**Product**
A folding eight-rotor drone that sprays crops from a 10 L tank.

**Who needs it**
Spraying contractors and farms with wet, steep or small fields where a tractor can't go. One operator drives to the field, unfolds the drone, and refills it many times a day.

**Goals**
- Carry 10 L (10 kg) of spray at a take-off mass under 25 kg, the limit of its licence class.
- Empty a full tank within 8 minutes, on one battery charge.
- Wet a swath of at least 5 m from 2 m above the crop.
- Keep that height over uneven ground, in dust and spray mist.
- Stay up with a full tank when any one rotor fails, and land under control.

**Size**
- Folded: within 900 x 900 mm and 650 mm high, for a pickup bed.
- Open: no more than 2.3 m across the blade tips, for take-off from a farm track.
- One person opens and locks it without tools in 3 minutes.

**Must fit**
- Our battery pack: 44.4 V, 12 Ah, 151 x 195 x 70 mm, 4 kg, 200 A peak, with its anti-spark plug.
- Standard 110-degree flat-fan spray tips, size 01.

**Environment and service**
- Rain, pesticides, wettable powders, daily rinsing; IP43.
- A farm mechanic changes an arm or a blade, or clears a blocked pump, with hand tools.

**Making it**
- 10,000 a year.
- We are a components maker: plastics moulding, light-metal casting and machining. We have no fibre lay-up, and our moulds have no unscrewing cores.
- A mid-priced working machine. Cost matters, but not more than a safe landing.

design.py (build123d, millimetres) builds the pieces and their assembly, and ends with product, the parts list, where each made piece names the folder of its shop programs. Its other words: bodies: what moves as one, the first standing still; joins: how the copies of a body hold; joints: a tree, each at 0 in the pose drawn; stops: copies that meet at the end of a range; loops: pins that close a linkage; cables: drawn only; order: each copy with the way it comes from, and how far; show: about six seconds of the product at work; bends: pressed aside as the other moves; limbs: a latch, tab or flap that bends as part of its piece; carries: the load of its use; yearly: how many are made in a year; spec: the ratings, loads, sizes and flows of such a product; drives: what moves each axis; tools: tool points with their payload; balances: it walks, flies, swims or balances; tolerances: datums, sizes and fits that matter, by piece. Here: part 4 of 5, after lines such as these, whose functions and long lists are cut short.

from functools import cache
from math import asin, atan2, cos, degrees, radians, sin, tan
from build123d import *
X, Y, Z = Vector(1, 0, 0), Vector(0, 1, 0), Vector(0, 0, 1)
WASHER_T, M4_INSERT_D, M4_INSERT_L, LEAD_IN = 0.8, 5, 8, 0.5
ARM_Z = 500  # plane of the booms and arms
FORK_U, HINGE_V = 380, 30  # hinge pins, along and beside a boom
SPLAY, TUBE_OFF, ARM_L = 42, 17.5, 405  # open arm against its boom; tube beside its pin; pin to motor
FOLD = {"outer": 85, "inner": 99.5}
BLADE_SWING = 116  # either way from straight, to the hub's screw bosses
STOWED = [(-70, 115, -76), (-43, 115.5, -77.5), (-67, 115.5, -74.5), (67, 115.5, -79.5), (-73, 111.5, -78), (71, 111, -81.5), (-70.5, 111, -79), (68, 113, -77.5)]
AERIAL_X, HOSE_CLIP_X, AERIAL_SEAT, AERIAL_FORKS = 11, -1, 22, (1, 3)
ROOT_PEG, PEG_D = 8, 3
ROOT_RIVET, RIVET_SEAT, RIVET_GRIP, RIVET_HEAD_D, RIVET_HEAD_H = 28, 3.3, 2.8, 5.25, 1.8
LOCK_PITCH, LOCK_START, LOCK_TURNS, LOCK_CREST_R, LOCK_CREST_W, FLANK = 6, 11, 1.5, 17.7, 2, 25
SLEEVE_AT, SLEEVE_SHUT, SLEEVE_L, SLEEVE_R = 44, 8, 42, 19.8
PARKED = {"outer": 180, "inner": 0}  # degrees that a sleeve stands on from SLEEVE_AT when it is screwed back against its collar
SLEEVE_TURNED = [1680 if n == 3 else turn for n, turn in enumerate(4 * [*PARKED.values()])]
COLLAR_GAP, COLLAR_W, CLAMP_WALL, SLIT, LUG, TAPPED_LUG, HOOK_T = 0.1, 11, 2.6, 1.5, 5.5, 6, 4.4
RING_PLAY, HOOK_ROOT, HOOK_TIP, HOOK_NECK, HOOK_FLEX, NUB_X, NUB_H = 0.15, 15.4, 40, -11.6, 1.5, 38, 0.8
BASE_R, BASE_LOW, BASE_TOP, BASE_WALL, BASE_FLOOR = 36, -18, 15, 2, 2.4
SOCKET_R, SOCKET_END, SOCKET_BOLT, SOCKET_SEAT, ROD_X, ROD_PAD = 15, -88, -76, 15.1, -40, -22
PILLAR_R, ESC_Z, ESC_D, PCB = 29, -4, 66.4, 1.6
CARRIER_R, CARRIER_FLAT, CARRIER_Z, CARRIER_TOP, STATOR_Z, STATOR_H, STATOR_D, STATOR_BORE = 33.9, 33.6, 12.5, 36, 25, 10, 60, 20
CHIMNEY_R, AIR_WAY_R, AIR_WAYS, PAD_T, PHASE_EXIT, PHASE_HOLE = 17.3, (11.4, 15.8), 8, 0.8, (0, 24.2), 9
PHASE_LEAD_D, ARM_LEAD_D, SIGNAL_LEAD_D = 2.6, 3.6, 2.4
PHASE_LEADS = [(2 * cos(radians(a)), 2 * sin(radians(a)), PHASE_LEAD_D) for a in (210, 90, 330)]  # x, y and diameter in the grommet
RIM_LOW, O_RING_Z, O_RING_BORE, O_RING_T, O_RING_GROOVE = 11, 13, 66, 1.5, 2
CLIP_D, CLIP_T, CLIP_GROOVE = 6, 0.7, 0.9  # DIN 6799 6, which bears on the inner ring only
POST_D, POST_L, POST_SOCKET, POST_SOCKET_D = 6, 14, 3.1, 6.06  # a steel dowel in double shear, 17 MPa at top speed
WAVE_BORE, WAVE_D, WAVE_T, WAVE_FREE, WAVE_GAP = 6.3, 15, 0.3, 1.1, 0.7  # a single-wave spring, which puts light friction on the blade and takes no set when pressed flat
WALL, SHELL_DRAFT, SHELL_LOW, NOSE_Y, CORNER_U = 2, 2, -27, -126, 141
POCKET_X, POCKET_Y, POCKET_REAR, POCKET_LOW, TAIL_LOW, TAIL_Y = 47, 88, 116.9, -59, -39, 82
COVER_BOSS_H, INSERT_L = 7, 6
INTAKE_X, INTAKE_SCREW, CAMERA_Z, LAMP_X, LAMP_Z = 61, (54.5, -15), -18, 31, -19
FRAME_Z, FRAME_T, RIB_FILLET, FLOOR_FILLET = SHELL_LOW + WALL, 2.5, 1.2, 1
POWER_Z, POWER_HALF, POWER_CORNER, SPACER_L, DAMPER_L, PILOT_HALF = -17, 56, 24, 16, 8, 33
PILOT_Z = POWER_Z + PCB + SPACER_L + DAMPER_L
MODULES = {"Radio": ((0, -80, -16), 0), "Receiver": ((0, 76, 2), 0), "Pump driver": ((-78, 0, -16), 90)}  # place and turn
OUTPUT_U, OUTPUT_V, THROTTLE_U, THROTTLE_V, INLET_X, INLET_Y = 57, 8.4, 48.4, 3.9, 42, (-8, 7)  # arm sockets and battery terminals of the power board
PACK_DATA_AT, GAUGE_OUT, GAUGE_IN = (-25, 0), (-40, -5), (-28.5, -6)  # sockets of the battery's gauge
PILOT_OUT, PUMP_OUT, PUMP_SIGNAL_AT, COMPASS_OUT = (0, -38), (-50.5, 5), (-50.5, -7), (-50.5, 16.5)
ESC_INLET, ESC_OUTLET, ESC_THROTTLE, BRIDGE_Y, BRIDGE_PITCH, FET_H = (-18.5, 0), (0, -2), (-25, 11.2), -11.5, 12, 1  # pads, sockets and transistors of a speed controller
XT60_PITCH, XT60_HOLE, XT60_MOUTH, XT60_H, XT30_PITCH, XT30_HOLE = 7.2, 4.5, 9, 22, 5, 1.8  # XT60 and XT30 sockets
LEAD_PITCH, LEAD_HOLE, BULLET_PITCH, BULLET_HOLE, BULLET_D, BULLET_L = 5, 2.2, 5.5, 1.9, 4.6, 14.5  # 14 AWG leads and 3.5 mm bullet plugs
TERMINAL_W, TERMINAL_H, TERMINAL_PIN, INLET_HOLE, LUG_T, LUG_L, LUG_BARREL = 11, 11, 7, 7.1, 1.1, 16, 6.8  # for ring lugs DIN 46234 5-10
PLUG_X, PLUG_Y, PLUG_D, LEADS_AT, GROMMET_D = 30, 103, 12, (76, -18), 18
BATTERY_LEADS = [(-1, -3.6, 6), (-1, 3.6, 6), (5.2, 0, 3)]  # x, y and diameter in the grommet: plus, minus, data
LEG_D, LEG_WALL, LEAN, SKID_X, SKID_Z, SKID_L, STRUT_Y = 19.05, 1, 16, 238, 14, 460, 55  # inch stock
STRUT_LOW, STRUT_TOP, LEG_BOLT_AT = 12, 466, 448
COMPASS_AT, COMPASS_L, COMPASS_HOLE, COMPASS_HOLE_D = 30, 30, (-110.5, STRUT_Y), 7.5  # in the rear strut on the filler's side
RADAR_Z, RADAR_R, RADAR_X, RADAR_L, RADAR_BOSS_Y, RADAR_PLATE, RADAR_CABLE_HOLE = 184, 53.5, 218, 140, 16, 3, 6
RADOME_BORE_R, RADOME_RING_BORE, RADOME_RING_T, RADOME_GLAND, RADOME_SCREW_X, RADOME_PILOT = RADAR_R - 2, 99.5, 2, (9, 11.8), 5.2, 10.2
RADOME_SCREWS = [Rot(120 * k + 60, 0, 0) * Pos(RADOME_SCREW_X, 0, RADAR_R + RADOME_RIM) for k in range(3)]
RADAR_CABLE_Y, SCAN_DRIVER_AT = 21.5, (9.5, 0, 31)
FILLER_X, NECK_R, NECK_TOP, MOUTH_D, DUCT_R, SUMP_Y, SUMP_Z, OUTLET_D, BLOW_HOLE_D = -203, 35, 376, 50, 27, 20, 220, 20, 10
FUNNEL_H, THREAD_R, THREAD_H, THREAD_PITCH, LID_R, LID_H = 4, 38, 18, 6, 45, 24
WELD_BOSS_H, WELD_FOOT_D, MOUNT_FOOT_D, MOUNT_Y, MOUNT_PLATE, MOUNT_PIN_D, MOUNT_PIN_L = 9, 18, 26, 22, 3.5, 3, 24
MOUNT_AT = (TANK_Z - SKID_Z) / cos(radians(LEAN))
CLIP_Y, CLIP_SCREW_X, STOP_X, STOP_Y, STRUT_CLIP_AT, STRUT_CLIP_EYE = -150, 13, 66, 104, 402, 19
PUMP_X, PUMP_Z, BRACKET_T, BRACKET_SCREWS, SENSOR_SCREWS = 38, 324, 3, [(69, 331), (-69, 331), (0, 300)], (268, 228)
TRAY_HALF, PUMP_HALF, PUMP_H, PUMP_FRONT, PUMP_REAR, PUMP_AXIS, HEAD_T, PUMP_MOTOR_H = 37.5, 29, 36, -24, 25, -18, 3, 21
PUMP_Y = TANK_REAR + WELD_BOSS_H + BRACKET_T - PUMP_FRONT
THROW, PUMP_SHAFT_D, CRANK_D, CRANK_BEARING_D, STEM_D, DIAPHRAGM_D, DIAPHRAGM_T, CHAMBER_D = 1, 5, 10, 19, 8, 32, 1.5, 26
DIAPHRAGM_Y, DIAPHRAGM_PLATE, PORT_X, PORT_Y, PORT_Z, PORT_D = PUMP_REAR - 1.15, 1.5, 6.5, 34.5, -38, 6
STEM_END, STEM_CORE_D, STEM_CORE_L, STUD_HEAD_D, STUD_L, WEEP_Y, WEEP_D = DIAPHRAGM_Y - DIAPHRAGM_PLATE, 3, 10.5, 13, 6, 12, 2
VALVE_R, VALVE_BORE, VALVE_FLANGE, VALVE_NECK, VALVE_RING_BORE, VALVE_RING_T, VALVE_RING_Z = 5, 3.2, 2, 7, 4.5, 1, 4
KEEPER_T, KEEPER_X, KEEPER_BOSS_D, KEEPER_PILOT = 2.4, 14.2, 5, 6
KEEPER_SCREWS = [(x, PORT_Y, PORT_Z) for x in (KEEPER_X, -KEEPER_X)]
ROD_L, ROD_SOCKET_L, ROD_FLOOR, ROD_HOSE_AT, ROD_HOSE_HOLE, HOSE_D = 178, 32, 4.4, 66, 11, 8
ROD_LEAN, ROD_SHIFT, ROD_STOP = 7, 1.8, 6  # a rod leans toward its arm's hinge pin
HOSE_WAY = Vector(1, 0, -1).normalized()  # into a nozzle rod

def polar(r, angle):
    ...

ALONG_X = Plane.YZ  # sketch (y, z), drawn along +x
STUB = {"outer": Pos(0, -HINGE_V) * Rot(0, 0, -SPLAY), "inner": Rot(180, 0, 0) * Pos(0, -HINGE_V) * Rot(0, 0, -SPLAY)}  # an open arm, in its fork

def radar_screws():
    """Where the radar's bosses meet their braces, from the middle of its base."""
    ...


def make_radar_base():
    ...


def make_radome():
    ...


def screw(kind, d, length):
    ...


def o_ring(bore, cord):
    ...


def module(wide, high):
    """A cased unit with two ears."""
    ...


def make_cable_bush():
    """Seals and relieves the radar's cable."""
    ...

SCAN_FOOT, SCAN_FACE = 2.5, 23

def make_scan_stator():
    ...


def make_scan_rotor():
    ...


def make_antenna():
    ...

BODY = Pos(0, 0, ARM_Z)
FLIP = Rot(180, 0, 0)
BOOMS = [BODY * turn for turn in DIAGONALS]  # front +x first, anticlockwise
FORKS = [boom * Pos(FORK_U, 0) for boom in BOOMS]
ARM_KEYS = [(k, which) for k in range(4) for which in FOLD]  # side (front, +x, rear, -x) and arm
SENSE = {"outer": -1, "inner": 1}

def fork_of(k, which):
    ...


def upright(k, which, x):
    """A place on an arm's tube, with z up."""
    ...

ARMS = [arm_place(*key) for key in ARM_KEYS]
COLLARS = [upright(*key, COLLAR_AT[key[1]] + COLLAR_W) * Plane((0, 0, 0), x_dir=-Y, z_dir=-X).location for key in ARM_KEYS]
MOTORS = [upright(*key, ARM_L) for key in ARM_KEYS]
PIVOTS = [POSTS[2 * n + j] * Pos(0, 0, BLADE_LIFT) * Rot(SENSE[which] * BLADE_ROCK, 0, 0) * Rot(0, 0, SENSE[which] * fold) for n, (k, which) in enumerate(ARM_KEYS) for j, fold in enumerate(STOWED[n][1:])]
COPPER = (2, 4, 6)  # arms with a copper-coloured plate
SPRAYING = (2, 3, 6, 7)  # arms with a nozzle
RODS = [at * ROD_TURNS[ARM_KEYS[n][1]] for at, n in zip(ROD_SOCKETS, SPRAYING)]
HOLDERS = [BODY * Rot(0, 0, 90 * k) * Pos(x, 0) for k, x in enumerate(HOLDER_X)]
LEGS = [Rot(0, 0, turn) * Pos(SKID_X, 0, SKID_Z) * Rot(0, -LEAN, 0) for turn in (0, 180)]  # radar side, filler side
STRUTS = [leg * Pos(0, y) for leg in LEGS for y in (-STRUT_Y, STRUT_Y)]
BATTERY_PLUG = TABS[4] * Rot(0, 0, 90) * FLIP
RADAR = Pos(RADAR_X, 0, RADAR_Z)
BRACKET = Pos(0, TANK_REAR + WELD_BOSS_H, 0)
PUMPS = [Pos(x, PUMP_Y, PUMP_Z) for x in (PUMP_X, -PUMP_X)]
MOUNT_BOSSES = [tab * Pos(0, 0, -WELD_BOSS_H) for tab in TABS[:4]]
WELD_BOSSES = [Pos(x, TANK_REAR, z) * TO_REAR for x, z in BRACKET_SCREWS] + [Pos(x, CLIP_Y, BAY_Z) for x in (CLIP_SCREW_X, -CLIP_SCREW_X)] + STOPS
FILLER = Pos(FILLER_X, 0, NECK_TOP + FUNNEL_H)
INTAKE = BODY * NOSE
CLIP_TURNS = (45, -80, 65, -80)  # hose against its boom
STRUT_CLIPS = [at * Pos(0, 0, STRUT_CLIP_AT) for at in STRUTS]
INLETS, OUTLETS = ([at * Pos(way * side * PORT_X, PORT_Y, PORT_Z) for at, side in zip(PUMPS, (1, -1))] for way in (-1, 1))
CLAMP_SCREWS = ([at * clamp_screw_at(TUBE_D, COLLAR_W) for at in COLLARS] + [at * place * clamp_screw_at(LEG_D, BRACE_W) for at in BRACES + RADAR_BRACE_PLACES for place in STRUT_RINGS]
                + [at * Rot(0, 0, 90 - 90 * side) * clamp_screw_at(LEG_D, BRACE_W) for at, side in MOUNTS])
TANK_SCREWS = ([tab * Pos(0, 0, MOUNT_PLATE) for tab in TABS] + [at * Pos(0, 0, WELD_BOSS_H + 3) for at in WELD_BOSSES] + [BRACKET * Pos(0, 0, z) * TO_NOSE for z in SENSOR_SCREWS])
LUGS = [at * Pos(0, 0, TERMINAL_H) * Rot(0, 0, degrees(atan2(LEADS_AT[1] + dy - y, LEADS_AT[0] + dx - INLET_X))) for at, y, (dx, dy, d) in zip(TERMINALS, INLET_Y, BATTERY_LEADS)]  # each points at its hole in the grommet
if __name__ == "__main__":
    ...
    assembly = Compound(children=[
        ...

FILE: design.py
        *[at * Pos(x, y, z - VALVE_FLANGE - KEEPER_T) * FLIP * screw("tapping", 2.2, 9.5) for at in PUMPS for x, y, z in KEEPER_SCREWS],  # Keeper screw
        RADAR * make_radar_base(),  # Radar base-1
        RADAR * Pos(0, RADAR_CABLE_Y) * make_cable_bush(),  # Cable bush-1
        RADAR * Pos(SCAN_DRIVER_AT) * ALONG_X.location * module(16, 8),  # Scan driver-1
        RADAR * make_radome(),  # Radome-1
        RADAR * Pos(sum(RADOME_GLAND) / 2, 0) * ALONG_X.location * o_ring(RADOME_RING_BORE, RADOME_RING_T),  # Radome O-ring-1
        *[RADAR * at * screw("tapping", 2.2, 9.5) for at in RADOME_SCREWS],  # Radome screw
        RADAR * make_scan_stator(),  # Scan stator-1
        RADAR * make_scan_rotor(),  # Scan rotor-1
        RADAR * make_antenna(),  # Antenna-1
        *[RADAR * Pos(0, y) * Rot(0, -90, 0) * screw("button", 3, 8) for y in (10, -10)],  # Scan screw
        *[RADAR * Pos(SCAN_FACE + 3.5, 0, z) * Rot(0, 90, 0) * screw("button", 3, 8) for z in (13, -13)],  # Scan screw
        *[RADAR * Pos(at - RADAR_PLATE * X) * Rot(0, -90, 0) * screw("tapping", 3.5, 13) for at in radar_screws()],  # Radar screw
    ])


# ---------------------------------------------------------------- product
def spot(place, *at):
    return [round(v, 3) for v in (place * Pos(*at)).position]


def way(place, local=Z):
    return [round(v, 5) for v in ((place * Pos(local)).position - place.position).normalized()]


def copies(name, first, count=1):
    return [f"{name}-{first + k}" for k in range(count)]


def one(*names, n=1):
    return [f"{name}-{n}" for name in names]


def put(names, direction, travel, **more):
    return {"put": [names] if isinstance(names, str) else names, "from": list(direction), "travel": travel, **more}


def made(name, material, finish, folder=None, **more):
    return {name: {"folder": folder or name.lower().replace(" ", "_"), "material": material, "finish": finish, **more}}


def unit(name, bought, finish, grams, material=None, threads=(), **more):
    return {name: {"bought": bought, "finish": finish, "grams": grams, **({"material": material} if material else {}), **({"threads": list(threads)} if threads else {}), **more}}


def thread(d, start, end, male=False):
    return {"male": male, "d": d, "pitch": {3: 0.5, 4: 0.7, 5: 0.8}[d], "from": list(start), "to": list(end)}


def blade_name(n, j):
    return f"Blade {'CCW' if n % 2 else 'CW'}-{n // 2 * 2 + j + 1}"


def plate_name(n):
    return f"Copper plate-{COPPER.index(n) + 1}" if n in COPPER else f"Blade plate-{n + 1 - sum(c < n for c in COPPER)}"


def bell_name(n):
    return "Copper bell-1" if n == COPPER[0] else f"Bell-{n + (n < COPPER[0])}"


def nozzle_parts(n, *names):
    return one(*names, n=SPRAYING.index(n) + 1) if n in SPRAYING else []


def rod_screws(n):
    return copies("Rod screw", 2 * SPRAYING.index(n) + 1, 2) if n in SPRAYING else []


NYLON, CARBON, BLACK, ALU, CAST = "PA6-GF30", "#1c1d20 paint", "#26272b plastic", "aluminium 6061-T6", "aluminium A380"
NOZZLE_UNIT, BEARING_UNIT = "nozzle assembly with a 6 mm compression hose fitting, 50 kPa anti-drip valve, bleed valve, quarter-turn cap and XR11001 tip", "BEARING 688"
ROTOR_UNIT, TAIL_UNIT = "frameless outrunner motor 6010 with vented stator, 24 slots, 28 poles, 130 rpm/V, 44.4 V 770 W", "flanged sealed ball bearing MF105, 5 x 10 x 4"
PUMP_UNIT, SCAN_UNIT = "brushless pump motor 4108 with a 5 mm shaft, sealed, 48 V 40 W", "brushless gimbal motor 2808 with slip ring and encoder, 12 V 5 W"
GASKETS = ("Side gasket", "Nose gasket", "Tail gasket")
STAINLESS = {"finish": "stainless steel 304", "material": "stainless steel 304"}
pieces = {
    **made("Tank", "HDPE", "#d2a656 plastic"), **made("Top cover", "PC-ABS", "#f7f5f8 plastic"), **made("Lower shell", "PC-ABS", "#f7f5f8 plastic"), **made("Intake", "PC-ABS", "#3a3b44 plastic"),
    **{k: v for name in ("Centre frame", "Upper frame", "Fork top", "Fork bottom", "Arm root", "Lock sleeve", "Collar", "Motor base", "Rod socket", "Tee", "Leg socket", "Brace", "Radar brace", "Left mount",
                         "Right mount", "Battery clip", "Battery stop", "Pump bracket", "Pump body", "Pump head", "Valve keeper") for k, v in made(name, NYLON, BLACK).items()},
    **{k: v for name in ("Arm tube", "Strut", "Skid", "Nozzle rod") for k, v in made(name, ALU, CARBON).items()}, **made("Boom", "aluminium 6063-T6", CARBON),
    **made("Blade CW", NYLON, "#34353b plastic"), **made("Blade CCW", NYLON, "#34353b plastic"), **made("Fan ring", NYLON, "#96271f plastic"), **made("Lens", "PC", "#b9b9ae plastic"),

    **made("Stator carrier", CAST, "#202126 paint"), **made("Blade hub", CAST, "#202126 paint"), **made("Blade plate", CAST, "#202126 paint"), **made("Copper plate", CAST, "#9a5c38 paint", "blade_plate"),
    **made("Bell", CAST, "#1e2026 paint"), **made("Copper bell", CAST, "#9a5c38 paint", "bell"), **made("Shaft", "stainless steel 303", "stainless steel"), **made("Hinge pin", "stainless steel 304", "stainless steel"), **made("Eccentric", "stainless steel 303", "stainless steel"),
    **made("Boom seal", "rubber EPDM", "black rubber"), **made("Foot", "rubber EPDM", "black rubber"), **made("Diaphragm", "rubber FKM", "black rubber"), **made("Cap gasket", "rubber FKM", "black rubber"),
    **made("Blade holder", "foam", "#2e2f32 rubber"), **made("Filter", "foam", "#2e2f32 rubber"), **made("Yoke", "acetal (POM)", "white plastic"),
    **made("Filler neck", "HDPE", "#d2a656 plastic"), **made("Filler cap", "PP", BLACK), **made("Radar base", "ASA", BLACK), **made("Radome", "ASA", "#77736a plastic"),
    **{k: v for name in ("Speed controller", "Power board", "Flight controller") for k, v in made(name, "FR4", "green").items()},
    # Screws in metal threads go in with medium threadlocker; the nuts are self-locking; the washers come captive on their screws and nuts
    **{name: {"bought": size, **STAINLESS} for name, size in {
        "Cover screw": "ISO7380 M3x12", "Board screw": "ISO7380 M3x5", "Fork bolt": "ISO7380 M4x45", "Pin screw": "ISO7380 M3x8", "Cross bolt": "ISO7380 M3x35", "Strut bolt": "ISO7380 M3x30", "Hub screw": "ISO7380 M3x18",
        "Fork screw": "ISO7380 M4x30", "Terminal screw": "ISO7380 M5x8",
        "Tank screw": "ISO7380 M4x10", "Scan screw": "ISO7380 M3x8", "Motor screw": "ISO4762 M3x12", "Leg bolt": "ISO4762 M4x16", "Pump bolt": "ISO4762 M3x60", "M3 nut": "ISO10511 M3", "M4 nut": "ISO10511 M4",
        "Cap screw": "ISO4762 M4x14", "M4 washer": "ISO7089 M4", "Blade pin": f"ISO2338 {POST_D}x{POST_L}", "Mount pin": f"ISO2338 {MOUNT_PIN_D}x{MOUNT_PIN_L}", "Nozzle screw": "TAPPING 2.9x6.5",
        "Radar screw": "TAPPING 3.5x13", "Rod screw": "TAPPING 2.9x13", "Clamp screw": "TAPPING 2.9x13", "Module screw": "TAPPING 2.9x9.5",
        "Nose screw": "TAPPING 2.2x9.5", "Keeper screw": "TAPPING 2.2x9.5", "Radome screw": "TAPPING 2.2x9.5", "Mast screw": "TAPPING 2.2x4.5", "Pump motor screw": "TAPPING 2.2x6.5"}.items()},
    "Insert": {"bought": f"INSERT M3x{INSERT_L}"}, "M4 insert": {"bought": f"INSERT M4x{M4_INSERT_L}"}, "O-ring": {"bought": f"ORING {O_RING_BORE}x{O_RING_T}", "material": "rubber FKM"},
    "Valve O-ring": {"bought": f"ORING {VALVE_RING_BORE}x{VALVE_RING_T}", "material": "rubber FKM"}, "Radome O-ring": {"bought": f"ORING {RADOME_RING_BORE}x{RADOME_RING_T}", "material": "rubber EPDM"},
    "E-clip": {"bought": f"DIN6799 {CLIP_D}"}, "Bearing outer": {"bought": BEARING_UNIT}, "Bearing inner": {"bought": BEARING_UNIT},
    # The eccentric swells on its shaft, and the crank bearing's inner ring with it, so this bearing has more than the normal clearance
    **unit("Crank bearing", "sealed deep-groove bearing 6800-2RS C4, 10 x 19 x 5", "steel", 5.5),
    **unit("Stator", ROTOR_UNIT, "copper", 118), **unit("Magnet ring", ROTOR_UNIT, "#1e2026 paint", 52),
    **unit("Blade washer", "PTFE shim 6.1 x 13 x 0.5", "white plastic", 0.1, "PTFE"),
    **unit("Diaphragm plate", "bonding stud M3 x 6 with a 13 x 1.5 head, primed for rubber, A4", "stainless steel", 1.9, "stainless steel 316", [thread(3, (0, 0, -DIAPHRAGM_PLATE), (0, 0, -DIAPHRAGM_PLATE - STUD_L), True)]),
    **unit("Ear bush", "wrapped bronze bush 5 x 7 x 4, greased", "bronze", 0.7, "phosphor bronze"), **unit("Knuckle bush", "wrapped bronze bush 5 x 7 x 10, greased", "bronze", 1.7, "phosphor bronze"),
    **unit("Blade bush", "knurled mould-in bush 6.1 x 8 x 6.5, bronze", "bronze", 1.2, "phosphor bronze"), **unit("Fork sleeve", "spacer sleeve 4.3 x 6 x 21, A2", "stainless steel", 2.3, "stainless steel 304"),
    **unit("Motor limiter", "knurled flanged compression limiter for M3, 4.8 x 4.6, brass", "brass", 0.6, "brass C360"), "Root rivet": {"bought": f"RIVET {PEG_D}x{RIVET_GRIP}", "finish": "aluminium", "material": "aluminium 5052-H32"},
    **unit("Battery terminal", "solder-in screw terminal M5, tinned brass, 60 V, 150 A, 250 A peak", "steel", 10, "brass C360", [thread(5, (0, 0, TERMINAL_H), (0, 0, 0.5))]),
    **unit("Battery lug", "crimp ring lug DIN 46234 5-10, tinned copper", "steel", 2.5, "copper"), **unit("Skid sleeve", "foam rubber sleeve for a 19 mm tube, 28 x 72", "#2e2f32 rubber", 3, "foam"),
    **unit("Compass", "potted three-axis compass with CAN port, 16.8 x 30, 12 V 0.3 W", "black plastic", 9),
    **unit("Pin washer", "washer 3.2 x 8 x 0.8, A2", "stainless steel", 0.3, "stainless steel 304"), **unit("Limiter", "spacer sleeve 4.3 x 6 x 34, A2", "stainless steel", 3.7, "stainless steel 304"),
    **unit("Tail outer", TAIL_UNIT, "stainless steel", 0.9), **unit("Tail inner", TAIL_UNIT, "stainless steel", 0.5),
    **unit("Tube bush", "open end bush for a 25.4 x 1 tube", "black plastic", 0.8, "PA6"), **unit("Thermal pad", "self-adhesive thermal gap pad 36 x 4.8 x 1, 6 W/mK", "#8d93a6 rubber", 0.5, "silicone"),
    **{k: v for name in GASKETS for k, v in unit(name, "self-adhesive closed-cell EPDM sponge strip 1.8 x 1.1, cut to length", "black rubber", 0.1, "foam").items()},
    **unit("Wave spring", f"wave spring {WAVE_BORE} x {WAVE_D} x {WAVE_T}, 1 wave (curved washer), {WAVE_FREE} free, 54 N/mm", "stainless steel", 0.3, "stainless spring steel 301", flexible=True),
    **unit("Spacer", "hexagon spacer M3 x 16, male-female", "brass", 2.5, "brass C360", [thread(3, (0, 0, 0), (0, 0, -7), True), thread(3, (0, 0, SPACER_L), (0, 0, SPACER_L - 8))]),
    **unit("Damper", "anti-vibration mount 7 x 8, M3 male-female", "black rubber", 1.2, None, [thread(3, (0, 0, 0), (0, 0, -6), True), thread(3, (0, 0, DAMPER_L), (0, 0, DAMPER_L - 4.5))]),
    **unit("Radio", "control and video radio 2.4 and 5.8 GHz, 12 V 6 W", "aluminium", 35), **unit("Receiver", "GPS and GLONASS receiver, 5 V 0.5 W", "#c9c2b0 plastic", 28),
    **unit("Scan driver", "gimbal motor driver with encoder input and serial port, 12 V 1 A", "aluminium", 10),
    **unit("Pump driver", "twin brushless driver, 48 V 2 x 2 A", "aluminium", 32), **unit("Camera", "pilot camera, 123 degrees, 12 V 1 W", "black plastic", 8), **unit("Lamp", "LED spot, 12 V 1 W", "clear", 2),
    **unit("Plug", "snap-in panel socket with T plug, 8 poles, 60 V 5 A", "black plastic", 12, "PA6"), **unit("Battery plug", "anti-spark smart-battery plug with three data contacts, 60 V, 100 A, 200 A peak", "black plastic", 38, None, [thread(4, (0, 0, 0), (0, 0, 9))]),
    **unit("Aerial", "whip aerial 2.4 and 5.8 GHz, snap-in", "black rubber", 9, "PA6"), **unit("Hose clip", "push-in hose clip 8 mm", "black plastic", 1.5, "PA6"),
    **unit("Grommet", "slit sealing grommet for an 18 mm hole, pierced for two 6 mm leads and a 3 mm one", "black rubber", 2, "rubber EPDM"),
    **unit("Phase grommet", "slit sealing grommet for a 9 mm hole, pierced for three 2.6 mm leads", "black rubber", 0.5, "silicone"), **unit("Breather valve", "press-in two-way breather valve 9 x 4, opens at 10 mbar", "black plastic", 0.3, "PP"),
    **unit("Rod grommet", "thin-wall grommet for an 11 mm hole in a 1 mm wall", "black rubber", 0.3, "rubber EPDM"), **unit("Cable bush", "strain relief bush for a 4.5 mm cable, 6 mm hole", "black rubber", 0.6, "rubber EPDM"),
    **unit("Strut clip", "snap-on hose clip, 19 mm tube to 8 mm hose", "black plastic", 2, "PA6"), **unit("Outlet valve", "check valve with a 6 mm O-ring spigot, two 6 mm compression hose fittings, and a 10 bar pressure sensor, 5 V", "black plastic", 8, "PA6"),
    **unit("Weld boss", "spin-weld boss with blind M4 brass insert", "#d2a656 plastic", 3, "HDPE", [thread(4, (0, 0, WELD_BOSS_H), (0, 0, 1))]),
    **unit("Mount boss", "spin-weld boss with a 26 mm foot and blind M4 brass insert", "black plastic", 4, "HDPE", [thread(4, (0, 0, WELD_BOSS_H), (0, 0, 1))]), **unit("Blow plug", "spin-weld plug for a 10 mm hole", "#d2a656 plastic", 0.5, "HDPE"),
    **unit("Outlet", "weld-on tank outlet with screw-off 100 mesh strainer and 6 mm hose elbow", "black plastic", 24, "HDPE"),
    **unit("Flow meter", "flow meter and empty-tank sensor with manifold, two pressure inputs and serial port, 0.3 to 5 L/min, 12 V 1 W", "black plastic", 95, None, [thread(4, (0, BRACKET_T, z), (0, BRACKET_T + 9, z)) for z in SENSOR_SCREWS]),
    **unit("Inlet valve", "check valve with a 6 mm O-ring spigot and a 6 mm hose barb", "black plastic", 2, "PA6"), **unit("Pump motor", PUMP_UNIT, "#2b2422 paint", 92), **unit("Pump shaft", PUMP_UNIT, "steel", 8),
    **unit("Scan stator", SCAN_UNIT, "black paint", 30, None, [thread(3, (SCAN_FOOT, y, 0), (SCAN_FOOT + 7, y, 0)) for y in (10, -10)]),
    **unit("Scan rotor", SCAN_UNIT, "black paint", 22, None, [thread(3, (SCAN_FACE, 0, z), (SCAN_FACE - 5.5, 0, z)) for z in (13, -13)]),
    **unit("Antenna", "24 GHz radar front end with patch antenna, 12 V 7 W", "#c9b878 paint", 150),
    **unit("Nozzle body", NOZZLE_UNIT, "black plastic", 20, "PA6"), **unit("Bleed cap", NOZZLE_UNIT, "#c8552a plastic", 5, "PA6"), **unit("Nozzle cap", NOZZLE_UNIT, "#c8552a plastic", 5, "PA6"), **unit("Spray tip", NOZZLE_UNIT, "#e07a28 plastic", 1.5, "PP"),
}

bodies = {"frame": ["Tank-1"]}
joints, drives, stops, loops, bends, limbs = [], [], [], [], [], []
GASKET_NAMES = [*one(*GASKETS), "Side gasket-2"]
joins = [["Filler neck-1", "Tank-1", "weld"], ["Outlet-1", "Tank-1", "weld"], ["Cable bush-1", "Radar base-1", "glue"], ["Camera-1", "Intake-1", "glue"], ["Cap gasket-1", "Filler cap-1", "press"],
         ["Breather valve-1", "Filler cap-1", "press"], *[[name, "Lower shell-1", "glue"] for name in ("Filter-2", *GASKET_NAMES)]]
joins += [[boss_name, "Tank-1", "weld"] for boss_name in (*copies("Mount boss", 1, 4), *copies("Weld boss", 1, 7), "Blow plug-1")] + [[name, "Intake-1", "glue"] for name in copies("Lamp", 1, 2)] + [[name, "Lower shell-1", "press"] for name in ["Grommet-1", *copies("Insert", 1, 6)]]
joins += [[name, "Lower shell-1", "snap"] for name in copies("Plug", 1, 2)]
joins += [[name, "Centre frame-1", "press"] for name in copies("Insert", 7, 4) + copies("M4 insert", 1, 28)] + [[f"Aerial-{j}", f"Fork bottom-{k + 1}", "snap"] for j, k in enumerate(AERIAL_FORKS, 1)]
joins += [["Compass-1", "Strut-3", "glue"], *[[name, "Power board-1", "solder"] for name in copies("Battery terminal", 1, 2)]]
for k in range(4):
    joins += [[f"Fork top-{k + 1}", f"Fork bottom-{k + 1}", "glue"], [f"M4 insert-{k + 29}", f"Fork top-{k + 1}", "press"], [f"Skid sleeve-{k + 1}", f"Skid-{k // 2 + 1}", "press"]]
    joins += [[f"Strut-{k + 1}", f"Tee-{k + 1}", "glue"], [f"Skid-{k // 2 + 1}", f"Tee-{k + 1}", "glue"], [f"Foot-{k + 1}", f"Skid-{k // 2 + 1}", "press"], [f"Boom seal-{k + 1}", f"Boom-{k + 1}", "press"],
              [f"Hose clip-{k + 1}", f"Fork bottom-{k + 1}", "snap"], [f"Strut clip-{k + 1}", f"Strut-{k + 1}", "clamp"],
              [f"Nozzle rod-{k + 1}", f"Rod socket-{k + 1}", "glue"], [f"Rod grommet-{k + 1}", f"Nozzle rod-{k + 1}", "press"], *[[f"Fork {half}-{k + 1}", f"Boom-{k + 1}", "glue"] for half in ("top", "bottom")]]
BRACE_NAMES, MOUNT_NAMES = copies("Brace", 1, 3) + copies("Radar brace", 1, 2), ["Right mount-1", "Left mount-1", "Right mount-2", "Left mount-2", "Right mount-3"]
joins += [[name, strut_name, "clamp"] for name, leg in zip(BRACE_NAMES, (0, 1, 1, 0, 0)) for strut_name in copies("Strut", 2 * leg + 1, 2)] + [[name, f"Strut-{k % 4 + 1}", "clamp"] for k, name in enumerate(MOUNT_NAMES)]
joins += [[pin_name, name, "press"] for pin_name, name in zip(copies("Mount pin", 1, 4), MOUNT_NAMES)]

OPEN = {f"fold {n + 1}": FOLD[which] for n, (k, which) in enumerate(ARM_KEYS)}
FREED = {f"rotor {n + 1}": 30 if which == "outer" or k == 0 else -30 for n, (k, which) in enumerate(ARM_KEYS)}  # blades swung out of their holders
UNHOOKED = {f"hook {i}": HOOK_FLEX for i in range(1, 9)}
UNLOCKED = {f"lock {n + 1}": back for n, (k, which) in enumerate(ARM_KEYS) if (back := PARKED[which] - SLEEVE_TURNED[n])}
LOCKED = {f"lock {i}": 360 * (SLEEVE_AT - SLEEVE_SHUT) / LOCK_PITCH - turn for i, turn in enumerate(SLEEVE_TURNED, 1)}
for n, (k, which) in enumerate(ARM_KEYS):
    i, sense, fork = n + 1, SENSE[which], (k - (which == "inner")) % 4 + 1
    pair, hooks = ({name: moves[name] for name in list(moves)[2 * k:2 * k + 2]} for moves in (OPEN, UNHOOKED))
    bodies[f"arm {i}"] = (one("Arm tube", "Tube bush", "Arm root", "Root rivet", "Collar", "Clamp screw", "Motor base", "Lens", "Cross bolt", "M3 nut", "Speed controller", "Stator carrier", "O-ring", "Thermal pad", "Phase grommet", "Stator", n=i)
                          + copies("Motor screw", 4 * n + 1, 4) + copies("Motor limiter", 4 * n + 1, 4) + copies("Bearing outer", 2 * n + 1, 2) + copies("Knuckle bush", 2 * n + 1, 2) + rod_screws(n)
                          + nozzle_parts(n, "Rod socket", "Nozzle rod", "Rod grommet", "Nozzle body", "Nozzle screw", "Bleed cap", "Nozzle cap", "Spray tip"))
    bodies[f"sleeve {i}"] = [f"Lock sleeve-{i}"]
    bodies[f"rotor {i}"] = one("Shaft", "E-clip", "Magnet ring", "Fan ring", "Blade hub", n=i) + [bell_name(n), plate_name(n)] + [copy for name in ("Hub screw", "Bearing inner", "Blade pin", "Blade washer", "Wave spring") for copy in copies(name, 2 * n + 1, 2)]
    joins += [[f"{a}-{i}", f"{b}-{i}", how] for a, b, how in (("Arm root", "Arm tube", "glue"), ("Collar", "Arm tube", "clamp"), ("Motor base", "Arm tube", "clamp"), ("Lens", "Motor base", "glue"),
              ("Stator", "Stator carrier", "glue"), ("Fan ring", "Magnet ring", "glue"), ("E-clip", "Shaft", "snap"), ("Tube bush", "Arm tube", "press"), ("Thermal pad", "Stator carrier", "glue"), ("Phase grommet", "Stator carrier", "press"))]
    joins += [[f"Shaft-{i}", bell_name(n), "press"], [f"Magnet ring-{i}", bell_name(n), "glue"], *[[name, f"Blade hub-{i}", "press"] for name in copies("Blade pin", 2 * n + 1, 2)]]
    joins += [[f"Root rivet-{i}", f"Arm tube-{i}", "stake"], *[[name, f"Motor base-{i}", "press"] for name in copies("Motor limiter", 4 * n + 1, 4)]]
    for j, half in enumerate(("top", "bottom"), 1):
        joins += [[f"Ear bush-{2 * n + j}", f"Fork {half}-{fork}", "press"], [f"Knuckle bush-{2 * n + j}", f"Arm root-{i}", "press"]]
    joins += [[f"Bearing {side}-{2 * n + j}", f"{seat}-{i}", "press"] for j in (1, 2) for side, seat in (("outer", "Stator carrier"), ("inner", "Shaft"))]
    joints += [{"name": f"fold {i}", "type": "hinge", "on": "frame", "moves": f"arm {i}", "at": spot(ARMS[n], 0, 0, 0), "axis": way(ARMS[n]), "range": [0, FOLD[which]],
                "after": {**hooks, **({f"fold {n}": FOLD["outer"], "rotor 2": FREED["rotor 2"], **UNLOCKED} if which == "inner" else {})}},
               {"name": f"lock {i}", "type": "screw", "on": f"arm {i}", "moves": f"sleeve {i}", "at": spot(ARMS[n], SLEEVE_AT, TUBE_OFF, 0), "axis": way(ARMS[n], -X), "pitch": LOCK_PITCH, "range": [PARKED[which] - SLEEVE_TURNED[n], LOCKED[f"lock {i}"]], "after": pair},
               {"name": f"rotor {i}", "type": "hinge", "on": f"arm {i}", "moves": f"rotor {i}", "at": spot(MOTORS[n], 0, 0, STATOR_Z), "axis": [0, 0, sense]}]
    stops.append({"joint": f"fold {i}", "at": FOLD[which], "between": [f"Arm tube-{i}", f"Fork top-{fork}"]})
    limbs.append({"name": f"hook {i}", "of": f"Collar-{i}", "box": [[HOOK_ROOT - HOOK_T - 0.5, BASE_LOW - 6, -1], [HOOK_TIP + 1, HOOK_NECK, COLLAR_W + 1]],
                  "at": spot(COLLARS[n], HOOK_ROOT - HOOK_T / 2, HOOK_NECK, COLLAR_W / 2), "axis": way(COLLARS[n], -Z), "range": [0, HOOK_FLEX]})
    drives.append({"joint": f"rotor {i}", "by": [f"Stator-{i}", f"Magnet ring-{i}"], "rated": 1.0, "peak": 1.6, "speed": 5770 * 6})
    for j, fold in enumerate(STOWED[n][1:]):
        name = f"blade {i}{'ab'[j]}"
        bodies[name] = [blade_name(n, j), f"Blade bush-{2 * n + j + 1}"]
        joins.append([*bodies[name], "overmould"])
        joints.append({"name": name, "type": "hinge", "on": f"rotor {i}", "moves": name, "at": spot(PIVOTS[2 * n + j], 0, 0, 0), "axis": way(PIVOTS[2 * n + j], Z * sense * (1 if j else -1)), "range": [0, abs(fold) + BLADE_SWING],
                       "after": OPEN, "holds_by": [f"Wave spring-{2 * n + j + 1}", blade_name(n, j)]})
for k in range(4):
    bodies[f"holder {k + 1}"] = [f"Blade holder-{k + 1}"]
    joints.append({"name": f"holder {k + 1}", "type": "slide", "on": "frame", "moves": f"holder {k + 1}", "at": spot(HOLDERS[k], 0, -305, 0), "axis": [0, 0, 1], "range": [0, 160], "loose": True, "after": FREED})
for k, at in enumerate(PUMPS):
    i = k + 1
    bodies[f"pump {i}"], bodies[f"yoke {i}"] = one("Pump shaft", "Eccentric", "Crank bearing", "Tail inner", n=i), one("Yoke", "Diaphragm plate", n=i) + [f"Insert-{10 + i}"]
    joins.append([f"Insert-{10 + i}", f"Yoke-{i}", "press"])
    joins += [[f"Eccentric-{i}", f"Pump shaft-{i}", "press"], [f"Crank bearing-{i}", f"Eccentric-{i}", "press"], [f"Tail outer-{i}", f"Pump body-{i}", "press"], [f"Tail inner-{i}", f"Pump shaft-{i}", "press"]]
    joints += [{"name": f"pump {i}", "type": "hinge", "on": "frame", "moves": f"pump {i}", "at": spot(at, 0, 0, 0), "axis": [0, 0, 1]},
               {"name": f"stroke {i}", "type": "slide", "on": "frame", "moves": f"yoke {i}", "at": spot(at, 0, 18, PUMP_AXIS), "axis": [0, 1, 0], "range": [-THROW, THROW]}]
    loops.append({"between": [f"yoke {i}", f"pump {i}"], "type": "slot", "at": spot(at, THROW, 0, PUMP_AXIS), "axis": [0, 0, 1], "along": [1, 0, 0]})
    bends.append(one("Diaphragm", "Diaphragm plate", n=i))
    drives.append({"joint": f"pump {i}", "by": [f"Pump motor-{i}", f"Pump shaft-{i}"], "rated": 0.12, "peak": 0.3, "speed": 3000 * 6})
bodies["scanner"], bodies["filler cap"] = one("Scan rotor", "Antenna") + copies("Scan screw", 3, 2), one("Filler cap", "Cap gasket", "Breather valve")
joints += [{"name": "scan", "type": "hinge", "on": "frame", "moves": "scanner", "at": spot(RADAR, 14, 0, 0), "axis": [1, 0, 0]},
           {"name": "filler", "type": "screw", "on": "frame", "moves": "filler cap", "at": spot(FILLER, 0, 0, 0), "axis": [0, 0, 1], "pitch": THREAD_PITCH, "range": [0, 1260], "comes_out": True}]
drives.append({"joint": "scan", "by": one("Scan stator", "Scan rotor"), "rated": 0.03, "peak": 0.08, "speed": 900 * 6})

UP, DOWN = (0, 0, 1), (0, 0, -1)


def group(name, steps, *move, **more):
    return [{"group": name, "steps": steps}, put("@" + name, *move, **more) if move else {"put": ["@" + name], **more}]


def each(names, places, travel):
    return [put(name, way(at), travel) for name, at in zip(names, places)]


def moulded_on(name, insert, direction):
    return [{"put": [insert]}, put(name, direction, 8)]


def leg_steps(k):
    leg, down = LEGS[k], way(LEGS[k], -Z)
    struts = copies("Strut", 2 * k + 1, 2)
    rings = [(BRACE_NAMES[j], 9 + 2 * j, 2) for j in ((1, 2) if k else (0, 3, 4))]
    tabs = [(MOUNT_NAMES[j], 19 + j, 1) for j in ((2, 3) if k else (0, 1, 4))]
    steps = [{"put": [rings[0][0]]}, put(struts, way(leg), 300)] + [put(name, down, 260) for name, *_ in rings[1:]] + [put(name, way(leg), 200) for name, *_ in tabs[:2]]
    steps += [put(copies("Strut clip", 2 * k + 1, 2), way(leg), 75)] + [put(name, way(leg), 55) for name, *_ in tabs[2:]]
    steps += [put(copies("Mount pin", 2 * k + 1, 2), way(leg, X), 28)] + [put(name, way(CLAMP_SCREWS[first + j - 1]), 15) for _, first, count in rings + tabs for j, name in enumerate(copies("Clamp screw", first, count))]
    steps += [put("Compass-1", down, 55)] if k else []
    steps += [put(copies("Tee", 2 * k + 1, 2), down, 35), put(f"Skid-{k + 1}", way(leg, Y), 320)]
    steps += [put(f"{name}-{2 * k + j}", way(leg, end), travel) for name, travel in (("Skid sleeve", 125), ("Foot", 40)) for j, end in ((1, -Y), (2, Y))]
    if k == 0:
        radar = [{"put": ["Radar base-1"]}, put("Cable bush-1", -X, 16), put(one("Scan stator", "Scan rotor"), X, 30), put(copies("Scan screw", 1, 2), -X, 20), put("Scan driver-1", X, 20),
                 put(copies("Module screw", 7, 2), X, 20), put("Antenna-1", X, 20), put(copies("Scan screw", 3, 2), X, 100), put("Radome O-ring-1", X, 120), put("Radome-1", X, 140),
                 *each(copies("Radome screw", 1, 3), RADOME_SCREWS, 12)]
        steps += group("radar", radar, X, 60) + [put(copies("Radar screw", 1, 4), -X, 16)]
    return steps


def leg_fitting(k, name):
    """A leg comes from the side, is pushed up into its sockets and bolted."""
    leg = LEGS[k]
    path = [[round(33 * v, 2) for v in way(leg, -Z)], [180 * (1 - 2 * k), 0, 0]]
    return group(name, leg_steps(k), path=path) + [put(copies("Strut bolt", 2 * k + 1, 2), way(leg, X), 40), put(copies("M3 nut", 2 * k + 9, 2), way(leg, -X), 12)]


def pump_steps(i):
    crank = [{"put": one("Pump motor", "Pump shaft", n=i)}, put(f"Eccentric-{i}", DOWN, 28), put(f"Crank bearing-{i}", DOWN, 24)]
    yoke = [{"put": [f"Yoke-{i}"]}, put(f"Insert-{10 + i}", Y, 10)]
    return ([{"put": [f"Pump body-{i}"]}] + group(f"yoke {i}", yoke, -Y, 55) + group(f"crank {i}", crank, UP, 40) + [put(one("Tail outer", "Tail inner", n=i), DOWN, 8), put(copies("Pump motor screw", 4 * i - 3, 4), UP, 25)]
            + group(f"diaphragm {i}", moulded_on(f"Diaphragm-{i}", f"Diaphragm plate-{i}", Y), Y, 16))


def boom_steps(k):
    i = k + 1
    arms = [n for n, key in enumerate(ARM_KEYS) if fork_of(*key) is FORKS[k]]
    top = [{"put": [f"Fork top-{i}"]}, put(f"M4 insert-{28 + i}", DOWN, 16), put([f"Ear bush-{2 * n + 1}" for n in arms], UP, 8)]
    return [{"put": [f"Boom-{i}"]}, put(f"Boom seal-{i}", way(BOOMS[k], -X), 85), put(f"Fork bottom-{i}", DOWN, 25), put([f"Ear bush-{2 * n + 2}" for n in arms], DOWN, 8), *group(f"fork top {i}", top, UP, 25),
            put(f"Fork sleeve-{i}", DOWN, 30), put(f"M4 washer-{44 + i}", DOWN, 10), put(f"Fork screw-{i}", DOWN, 38), put(copies("Limiter", 2 * k + 1, 2), UP, 40),
            put(copies("M4 washer", 2 * k + 1, 2), UP, 8), put(copies("Fork bolt", 2 * k + 1, 2), UP, 50), put(copies("M4 washer", 2 * k + 9, 2), DOWN, 14), put(copies("M4 nut", 2 * k + 1, 2), DOWN, 14),
            put(copies("Mast screw", 3 * k + 1, 3), UP, 8), put([f"Hose clip-{i}"] + [f"Aerial-{j}" for j, fork in enumerate(AERIAL_FORKS, 1) if fork == k], DOWN, 12)]


def arm_steps(n):
    i, out = n + 1, way(ARMS[n], X)
    screwed, parked = {"lead": LOCK_PITCH, "at": spot(ARMS[n], 0, TUBE_OFF, 0)}, f"lock {i}" not in UNLOCKED
    collar = {"put": [f"Collar-{i}"], "path": [[round(step * v, 4) for v in out] for step in (LOCK_PITCH, 290)], **(screwed if parked else {})}
    bell_steps = [{"put": [bell_name(n)]}, put(f"Shaft-{i}", UP, 36), put(f"Magnet ring-{i}", DOWN, 8), put(f"Fan ring-{i}", DOWN, 8)]
    # The lower bearing goes in after the shaft, so that an anvil reaches the upper one's inner ring.
    # The stator's three plugs go through the carrier one by one, and the slit grommet is pushed in round their leads. They are plugged into the controller outside the cup
    motor = ([{"put": [f"Stator carrier-{i}"]}, put(one("Bearing outer", "Bearing inner", n=2 * n + 2), UP, 8), put(f"Stator-{i}", UP, 16), put(f"Phase grommet-{i}", DOWN, 20)]
             + group(f"bell {i}", bell_steps, UP, 32) + [put(one("Bearing outer", "Bearing inner", n=2 * n + 1), DOWN, 22), put(f"E-clip-{i}", way(MOTORS[n], -X), 12), put(one("O-ring", "Thermal pad", n=i), DOWN, 18), put(f"Speed controller-{i}", DOWN, 10)])
    steps = [{"put": [f"Arm tube-{i}"]}, put(f"Tube bush-{i}", way(ARMS[n], -X), 10), put(f"Arm root-{i}", way(ARMS[n], -Y), 15), put(f"Root rivet-{i}", way(ARMS[n], -Y), 10),
             put(f"Knuckle bush-{2 * n + 1}", UP, 12), put(f"Knuckle bush-{2 * n + 2}", DOWN, 12), put(f"Lock sleeve-{i}", out, 355, **({} if parked else screwed)), collar, put(f"Clamp screw-{i}", way(CLAMP_SCREWS[n]), 15),
             put(f"Motor base-{i}", out, 50), put(copies("Motor limiter", 4 * n + 1, 4), DOWN, 20)]
    # The controller's XT60 plug is drawn through the open tube; the cross bolt goes in after it, between the two leads
    steps += group(f"motor {i}", motor, UP, 24) + [put(f"Cross bolt-{i}", UP, 40), put(f"M3 nut-{i}", DOWN, 10), put(copies("Motor screw", 4 * n + 1, 4), DOWN, 26), put(f"Lens-{i}", out, 10)]
    if n in SPRAYING:
        # The hose is fed down the rod and clamped to the nozzle outside it
        at = RODS[SPRAYING.index(n)]
        steps += [put(nozzle_parts(n, "Rod socket"), DOWN, 10), put(rod_screws(n), DOWN, 45), put(nozzle_parts(n, "Nozzle rod"), way(at, -Z), 45), put(nozzle_parts(n, "Rod grommet"), way(at, -HOSE_WAY), 16),
                  put(nozzle_parts(n, "Nozzle body", "Bleed cap", "Nozzle cap", "Spray tip"), way(at, -Z), 45), put(nozzle_parts(n, "Nozzle screw"), way(at, -X), 10)]
    return steps


def propeller_steps(n):
    blades = [step for name, travel in ((f"blade {n + 1}b", 20), (f"blade {n + 1}a", 25)) for step in group(name, moulded_on(*bodies[name], UP), UP, travel)]
    return [{"put": [f"Blade hub-{n + 1}"]}, put(copies("Blade pin", 2 * n + 1, 2), UP, 14), put(copies("Blade washer", 2 * n + 1, 2), UP, 10), *blades,
            put(copies("Wave spring", 2 * n + 1, 2), UP, 10), put(plate_name(n), UP, 10)]


order = [{"put": ["Lower shell-1"]}, put(copies("Insert", 1, 6), UP, 10), put(copies("Plug", 1, 2), DOWN, 10), put("Centre frame-1", UP, 50),
         put(copies("Insert", 7, 4) + copies("M4 insert", 1, 28), UP, 10), put(copies("Leg socket", 1, 4), DOWN, 10), put(copies("M4 washer", 33, 12), DOWN, 45), put(copies("Leg bolt", 1, 12), DOWN, 60)]
tank_set = [{"put": ["Tank-1"]}, *each(copies("Mount boss", 1, 4) + copies("Weld boss", 1, 7), MOUNT_BOSSES + WELD_BOSSES, 20), put("Blow plug-1", X, 8), put("Filler neck-1", UP, 12), put("Outlet-1", DOWN, 26),
            put(["Battery clip-1", *copies("Battery stop", 1, 2)], UP, 30), put(copies("Tank screw", 9, 4), UP, 14)]
order += leg_fitting(0, "radar leg") + group("tank", tank_set, -X, 280) + each(copies("Tank screw", 1, 2), TANK_SCREWS, 14)
order += leg_fitting(1, "filler leg") + each(copies("Tank screw", 3, 2), TANK_SCREWS[2:], 14)
pump_set = [{"put": ["Pump bracket-1"]}, put("Flow meter-1", Y, 20), put(copies("Tank screw", 13, 2), -Y, 14)]
for i in (1, 2):
    pump_set += group(f"pump {i}", pump_steps(i), Y, 20) + [put(f"Pump head-{i}", Y, 12), put(copies("Pump bolt", 4 * i - 3, 4), Y, 65), put(copies("M3 nut", 4 * i + 9, 4), -Y, 10)]
    for name, n in (("Inlet valve", i), ("Outlet valve", i + 2)):
        pump_set += group(f"{name.lower()} {i}", [{"put": one(name, n=i)}, put(f"Valve O-ring-{n}", UP, 6)], DOWN, 12)
    pump_set += [put(f"Valve keeper-{i}", Y, 16), put(copies("Keeper screw", 2 * i - 1, 2), DOWN, 12)]
order += group("pumps", pump_set, Y, 30) + [put(copies("Tank screw", 6, 3), Y, 14)]
order += [put("Battery plug-1", -X, 30), put("Tank screw-5", X, 12), put(["Filter-2", *GASKET_NAMES], UP, 30)]
order += group("power board", [{"put": ["Power board-1"]}, put(copies("Battery terminal", 1, 2), UP, 6)], UP, 40) + [put(copies("Spacer", 1, 4), UP, 12), put(one(*MODULES), UP, 40), put(copies("Module screw", 1, 6), UP, 20)]
# The battery's loom is made beforehand: its lugs go up through the floor one by one and are screwed down, and the slit grommet is pushed in round the leads
order += [put(copies("Battery lug", 1, 2), UP, 10), put(copies("Terminal screw", 1, 2), UP, 12), put("Grommet-1", DOWN, 10)]
for k in range(4):
    order += group(f"boom {k + 1}", boom_steps(k), UP, 45)
order += [put("Upper frame-1", UP, 25), put(copies("M4 washer", 17, 16), UP, 20), put(copies("Cap screw", 1, 16), UP, 35), put(copies("Damper", 1, 4), UP, 10), put("Flight controller-1", UP, 20), put(copies("Board screw", 1, 4), UP, 10)]
for n in (1, 3, 5, 7, 0, 2, 4, 6):
    k, which = ARM_KEYS[n]
    clicks = {"aside": {f"hook {i}": [0, 0, -NUB_H] for i in (n + 1, n + 2)}} if which == "outer" else {}  # the second arm of a pair clicks over both nubs
    order += group(f"arm {n + 1}", arm_steps(n), way(fork_of(k, which) * STUB[which], X), 190, **clicks) + [put(f"Hinge pin-{n + 1}", UP, 38), put(f"Pin washer-{n + 1}", DOWN, 6), put(f"Pin screw-{n + 1}", DOWN, 10)]
order += group("nose", [{"put": ["Intake-1"]}, put(["Camera-1", *copies("Lamp", 1, 2)], Y, 22), put("Filter-1", Y, 8)], -Y, 15) + [put(copies("Nose screw", 1, 2), -Y, 24)]
order += [put("Top cover-1", UP, 45), put(copies("Cover screw", 1, 6), UP, 22), put(copies("Blade holder", 1, 4), UP, 60)]
for n in (0, *range(2, 8), 1):
    swing = {"at": spot(MOTORS[n], 0, 0, 0), "axis": [0, 0, SENSE[ARM_KEYS[n][1]]], "angle": FREED[f"rotor {n + 1}"]}
    order += group(f"propeller {n + 1}", propeller_steps(n), UP, 40, turn=swing) + [put(copies("Hub screw", 2 * n + 1, 2), UP, 20)]
order += group("lid", [{"put": ["Filler cap-1"]}, put(one("Cap gasket", "Breather valve"), DOWN, 24)], UP, 22, lead=THREAD_PITCH, at=spot(FILLER, 0, 0, 0))


def lead(d, finish, *runs):
    """A cable or hose; each run is a body, a place, and points (x, y, z, heading) in that place."""
    return {"d": d, "finish": finish, "through": [[body, spot(place, *p[:3]), way(place, Vector(p[3]))] for body, place, *points in runs for p in points]}

def harness(n):
    """Two 14 AWG silicone leads, which come soldered and potted on the speed controller and end in an angled XT60 plug, and a throttle pair with two-pole GH plugs.
    They are drawn through to the power board with their plugs on, cross the hinge one above the other, and have 40 mm of slack in the boom."""
    k, which = ARM_KEYS[n]
    boom, side, arm, board, esc = BOOMS[k - (which == "inner")], SENSE[which], f"arm {n + 1}", POWER_Z + PCB, ESC_Z + PCB
    pole = {way_y: side * (OUTPUT_V - way_y * XT60_PITCH / 2) for way_y in (-1, 1)}
    power = [(ARM_LEAD_D, finish, z, [(OUTPUT_U, pole[way_y], board + XT60_MOUTH, Z), (OUTPUT_U + XT60_H - XT60_MOUTH, pole[way_y], board + XT60_H, X), (100, side * 9, z, X)],
              [(SOCKET_BOLT, way_y * 4.5, 0, X), (ESC_INLET[0] - 4, way_y * LEAD_PITCH / 2, esc + ARM_LEAD_D / 2 + 0.1, X)]) for finish, z, way_y in ((RED, 3.7, -1), (WIRE, 0, 1))]
    throttle = (SIGNAL_LEAD_D, WIRE, -3.1, [(THROTTLE_U, side * THROTTLE_V, board + 4, Z), (THROTTLE_U, side * 2.5, 1, Z), (OUTPUT_U + 2, side * 1.5, 11.5, X), (100, side * 4, -2, X)],
                [(SOCKET_BOLT, 7.6, 1, X), (-38, 5, 7, X), (*ESC_THROTTLE, esc + 4, (0.5, 0.4, -1))])
    return [lead(d, finish, ("frame", boom, *start, (200, side * 12, z - 5, X), (FORK_U - 24, side * 10, z, X)), ("frame", fork_of(k, which) * STUB[which], (-11, TUBE_OFF, -side * z, X)),
                 (arm, upright(k, which, 0), (4, 0, z, X)), (arm, MOTORS[n], *end)) for d, finish, z, start, end in (*power, throttle)]


def phases(n):
    """The stator's three 16 AWG leads, each with a sleeved 3.5 mm bullet plug for 40 A. Two are crossed on the rotors that turn clockwise."""
    x, y = PHASE_EXIT
    return [lead(d, WIRE, (f"arm {n + 1}", MOTORS[n], (ESC_OUTLET[0] + k * BULLET_PITCH, ESC_OUTLET[1] + BULLET_L, ESC_Z + PCB + BULLET_D / 2, Y), (x + dx, y + dy, CARRIER_Z - 1.5, Z), (x + dx, y + dy, STATOR_Z - 2, Z)))
            for k, (dx, dy, d) in enumerate(PHASE_LEADS, -1)]


def spray_hose(n):
    """From a pump, through the clips on a strut and a Y joint, along an arm and down its rod."""
    k, which = ARM_KEYS[n]
    fork, side, turn = (k - (which == "inner")) % 4, 1 if k == 1 else -1, SENSE[which]
    front, eye, entry = fork in (0, 3), (STRUT_CLIPS[0] * Pos(STRUT_CLIP_EYE, 0)).position, -ROD_HOSE_AT - LEG_D / 2
    sag, clip = 28 if front else 50, (HOSE_CLIP_X, 0, -AERIAL_SEAT - 9, (*polar(1, CLIP_TURNS[fork]), 0))
    if fork:
        boom = [(-120, 28, -45, (1, 0.3, 0.25)) if front else (-120, -turn * 10, -35, (1, -turn * 0.25, 0)), (-46, -turn * 28, -31, (1, turn * 0.15, 0))]
    else:
        boom = [(-115, 2, -22, (1, 0, 0.1)), (-36, -9, -30, X)]
    tee = OUTLETS[not front].position - 29 * Z
    if side * tee.X > 0:
        pump = [(*tee - 12 * Y, -Y), (side * 80, 174, tee.Z, X * side), (side * 128, 166, 278, (side, -0.5, 0.9))]
    else:
        pump = [(*tee + 12 * Y, Y), (-side * 8, 264, 244 - 14 * front, X * side), (side * 75, 252, 236, (side, -0.4, 0.1)), (side * 145, 200, 272, (side * 0.6, -1, 0.7))]
    if front:
        leg = [(side * 156, 130, 322, (0, -1, 0.8)), (side * 152, 55, 378, (0, -1, 0.3)), (side * eye.X, -STRUT_Y, eye.Z, -Y), (side * 142, -135, 432, (side * 0.2, -1, 0.4))]
    else:
        leg = [(side * 160, 150, 345, (0, -0.7, 1)), (side * eye.X, STRUT_Y, eye.Z, -Y), (side * (eye.X - 1), 24, eye.Z + 30, Z), (side * 138, 58, 467, Y), (side * 144, 128, 466, (side * 0.4, 1, 0))]
    return lead(HOSE_D, AMBER if front else WIRE, ("frame", Pos(), *pump, *leg),
                ("frame", FORKS[fork], *boom, clip),
                (f"arm {n + 1}", upright(k, which, 0), (130, 0, -sag, X), (ARM_L + ROD_X - 100, turn * 3, -sag - 8, (1, 0, -0.2))),
                (f"arm {n + 1}", RODS[SPRAYING.index(n)], (-24, 0, entry + 24, HOSE_WAY), (-7, 0, entry + 7, HOSE_WAY), (2, 0, -ROD_HOSE_AT - 26, -Z), (0, 0, 19.5 - ROD_STOP - ROD_L, -Z)))


# Rails
#   44.4 V, 70 A in hover, 200 A peak: battery plug, two 8 AWG leads with ring lugs, screw terminals and shunt on the power board; pulling the plug stops everything.
#   The pack, which is left out, brings its strap and its cell monitor. The flight controller reads pack voltage and current, and the cells' state over the
#   plug's data lead; it warns at 30%, and at 10% stops the pumps and lands.
#   44.4 V, 9 A each in hover, 18 A at full thrust, 22 A at most, fused at 30: power board, XT60 plugs (30 A, 60 briefly), eight harnesses, speed controllers,
#   bullet plugs, rotor motors; back-EMF gives the angle. The 44.4 V fuses are UMT-H, which break the pack's short.
#   Each controller ends its pulses at 22 A (1.6 N m) by its shunt, so that eight leave 24 A of the pack's peak for the rest, and derates by the thermistor beside its transistors.
#   44.4 V, 4 A, fused at 5: power board, XT30 plug (15 A), pump driver, rear plugs, pump motors. The sensor in each outlet valve reports through the flow meter;
#   the flight controller holds 3 bar with it, and stops that pump at 4.5.
#   12 V, 3 A, step-down on the power board, for what lies outside, each behind its own fuse: lamps, camera (through the radio's socket), flow meter and compass (0.5 A, GH plugs for 1 A);
#   radar (2 A, XH plug for 3 A: scan driver, which runs the scan motor by its encoder and feeds the antenna through the slip ring).
#   12 V, 1 A, a step-down of its own: radio.
#   5 V, 1 A, twice: two step-downs, one to each signal cable, joined by diodes on the flight controller; they feed only it and the receiver.
#   The flight controller commands speed controllers, pump driver and scan driver, and reads battery, radar, flow meter (UART5) and compass (CAN), through the power board's two signal cables.
#   The compass lies low in a strut, 450 mm from the power board and the arms' leads.
WIRE, RED, AMBER = "black rubber", "#b02018 plastic", "#c8983c plastic"
TOP, PILOT_TOP, PLUG_Z = POWER_Z + PCB, PILOT_Z + PCB, ARM_Z + POCKET_LOW - 8
cables = [wire for n in range(8) for wire in harness(n) + phases(n)] + [spray_hose(n) for n in SPRAYING]
battery_ends = [("frame", lug, (LUG_L, 0, LUG_BARREL / 2 + 0.1, -X)) for lug in LUGS] + [("frame", BODY, (70, -2, 5.5, (-1, 0.4, 0)), (-8, 0, 3, -X), (*PACK_DATA_AT, TOP + 4, -Z))]
for (dx, dy, d), end, finish in zip(BATTERY_LEADS, battery_ends, (RED, WIRE, WIRE)):
    u, v = LEADS_AT[0] + dx, LEADS_AT[1] + dy
    cables.append(lead(d, finish, ("frame", BATTERY_PLUG, (9, dy * 1.55, 7, X)), ("frame", BODY, (u, v, SHELL_LOW - 2, Z), (u, v, FRAME_Z + FRAME_T + 1, Z)), end))
for side in (1, -1):
    x, motor = side * PLUG_X, (side * (PUMP_X - 21.5), PUMP_Y - 4, PUMP_Z + 8)
    cables += [lead(4.5, WIRE, ("frame", Pos(), (x + side * 17, PLUG_Y, PLUG_Z, X * side), (side * 84, 138, 405, (0, 0.6, -1)), (side * 45, 161, 363, (-side, 0.2, -0.1)), (side * 4, 172, 350, (0, 0.4, -1)), (*motor, X * side))),
               lead(3, WIRE, ("frame", BODY, (-65, 8 - side * 3, -7, X), (-42, 24 - side * 2, -5, (1, 1, 0)), (-14 + side * 3, 52, -6, (0.6, 1, 0)), (side * 5, 84, -6, (side * 0.3, 1, 0)), (x, PLUG_Y, POCKET_LOW + 7, -Z))),
               lead(HOSE_D, WIRE, ("frame", BRACKET, (side * 22, 30, 204, X * side), (side * 44, 46, 208, (0, 1, 0.5))), ("frame", INLETS[side < 0], (-side, 2, -50, (0, 0.1, 1)), (0, 0, -16, Z))),
               lead(2, WIRE, ("frame", OUTLETS[side < 0], (0, 0, -44, -Z), (0, -12, -52, (0, -1, 0.3))), ("frame", BRACKET, (side * 21, 26, 244, -X * side))),  # pressure sensor
               lead(2, WIRE, ("frame", INTAKE, (side * LAMP_X, -4, LAMP_Z, Y), (side * LAMP_X, 8, LAMP_Z + 1, Y)), ("frame", BODY, (side * 30, -78, -5, Y), (side * 16, -49, TOP + 4, (0, 1, -1))))]
for k, inside in zip(AERIAL_FORKS, ([(12, -80, -4, Z), (40, -40, 4, Y), (42, 25, 4, Y)], [(-12, -80, -4, Z), (-16, -56, 6, Y), (-30, -39, 5, -X)])):
    cables.append(lead(2, WIRE, ("frame", BODY, *inside), ("frame", BOOMS[k], (75, -16, 3, X), (FORK_U - 70, -15, 3, X), (FORK_U - 21, -4.5, 3, (1, 0.2, 0)), (FORK_U - 2, 0, 0, X), (FORK_U + AERIAL_X, 0, -AERIAL_SEAT + 7, -Z))))
cables += [
    lead(HOSE_D, WIRE, ("frame", Pos(), (0, SUMP_Y + 30, SUMP_Z - 16, Y)), ("frame", BRACKET, (0, 8, 204, Y))),
    lead(3.5, WIRE, ("frame", Pos(), (17 - PLUG_X, PLUG_Y, PLUG_Z, X), (6, 128, 412, (0, 1, -1)), (10, 154.5, 350, -Z), (11, 154.5, 292, -Z), (24, 162, 274, (0.2, 1, -0.5)), (14, 188, 256, (-0.3, 0.3, -1)))),  # flow meter
    lead(4.5, WIRE, ("frame", Pos(), (PLUG_X, PLUG_Y, PLUG_Z - 5, -Z), (60, 92, 408, (1, -0.3, 0))), ("frame", STRUTS[1], (-8, 22, 375, (0.3, 0, -1)), (14, 14, 310, -Z), (16, 0, 272, (0, -0.7, -1)), (0, -26, 246, (-1, -0.4, -0.5))),
         ("frame", RADAR, (-58, 26, 20, (0.1, -0.2, -1)), (-22, RADAR_CABLE_Y, 0, X), (SCAN_FOOT, RADAR_CABLE_Y, 0, X), (14, 21, 12, (0, -0.3, 1)), (14, 13, 23, (0, -0.5, 1)))),  # radar
    lead(3, WIRE, ("frame", RADAR, (14, -12, 23, -Z), (7, -11, 13.6, (-0.3, 0.5, -1)))),  # scan motor's phases, encoder and slip ring
    lead(3, WIRE, ("frame", BODY, (*GAUGE_OUT, TOP + 4, Z), (-44, -5, PILOT_TOP - 2, Z), (*GAUGE_IN, PILOT_TOP + 4, (1, 0, -1)))),  # battery's gauge, scan command, compass and second supply
    lead(3, WIRE, ("frame", INTAKE, (0, -4, CAMERA_Z, Y)), ("frame", BODY, (0, -94, -10, Y))),  # camera
    lead(3, WIRE, ("frame", BODY, (0, -66, -9, Y), (0, -50, TOP + 4, (0, 1, -1)))),  # radio
    lead(3.5, WIRE, ("frame", BODY, (-65, PUMP_OUT[1], -4, X), (PUMP_OUT[0] - 3, PUMP_OUT[1], TOP + 12, X))),  # pump driver's supply
    lead(2, WIRE, ("frame", BODY, (-65, -7, -5, X), (*PUMP_SIGNAL_AT, TOP + 4, (1, 0, -1)))),  # pump driver's commands
    lead(3, WIRE, ("frame", STRUTS[2], (0, 0, COMPASS_AT + COMPASS_L, Z), (2, 5, MOUNT_AT, Z), (2, 4, LEG_BOLT_AT, Z), (1.5, 1, STRUT_TOP + 1, Z)),
         ("frame", BODY, (*COMPASS_HOLE, FRAME_Z, Z), (-100, 32, 2, (0.6, -1, 0)), (-66, 18, 3, X), (*COMPASS_OUT, TOP + 4, -Z))),  # compass
    lead(3, WIRE, ("frame", BODY, (0, 59, 8, -Y), (0, 29, PILOT_TOP + 3, -Y))),  # receiver
    lead(3, WIRE, ("frame", BODY, (0, -29, PILOT_TOP + 3, -Y), (0, -46, 0, -Z), (*PILOT_OUT, TOP + 4, (0, 1, -1)))),  # supply and signals of the flight controller
    lead(3, WIRE, ("frame", BODY, (8, 50, TOP + 8, (0, 1, 0.5)), (10, 88, -10, Y), (PLUG_X - 2, PLUG_Y, POCKET_LOW + 7, -Z))),  # radar's plug
    lead(3, WIRE, ("frame", BODY, (-8, 49, TOP + 4, (0, 1, 1)), (-10, 88, -14, Y), (2 - PLUG_X, PLUG_Y, POCKET_LOW + 7, -Z))),  # flow meter's plug
]
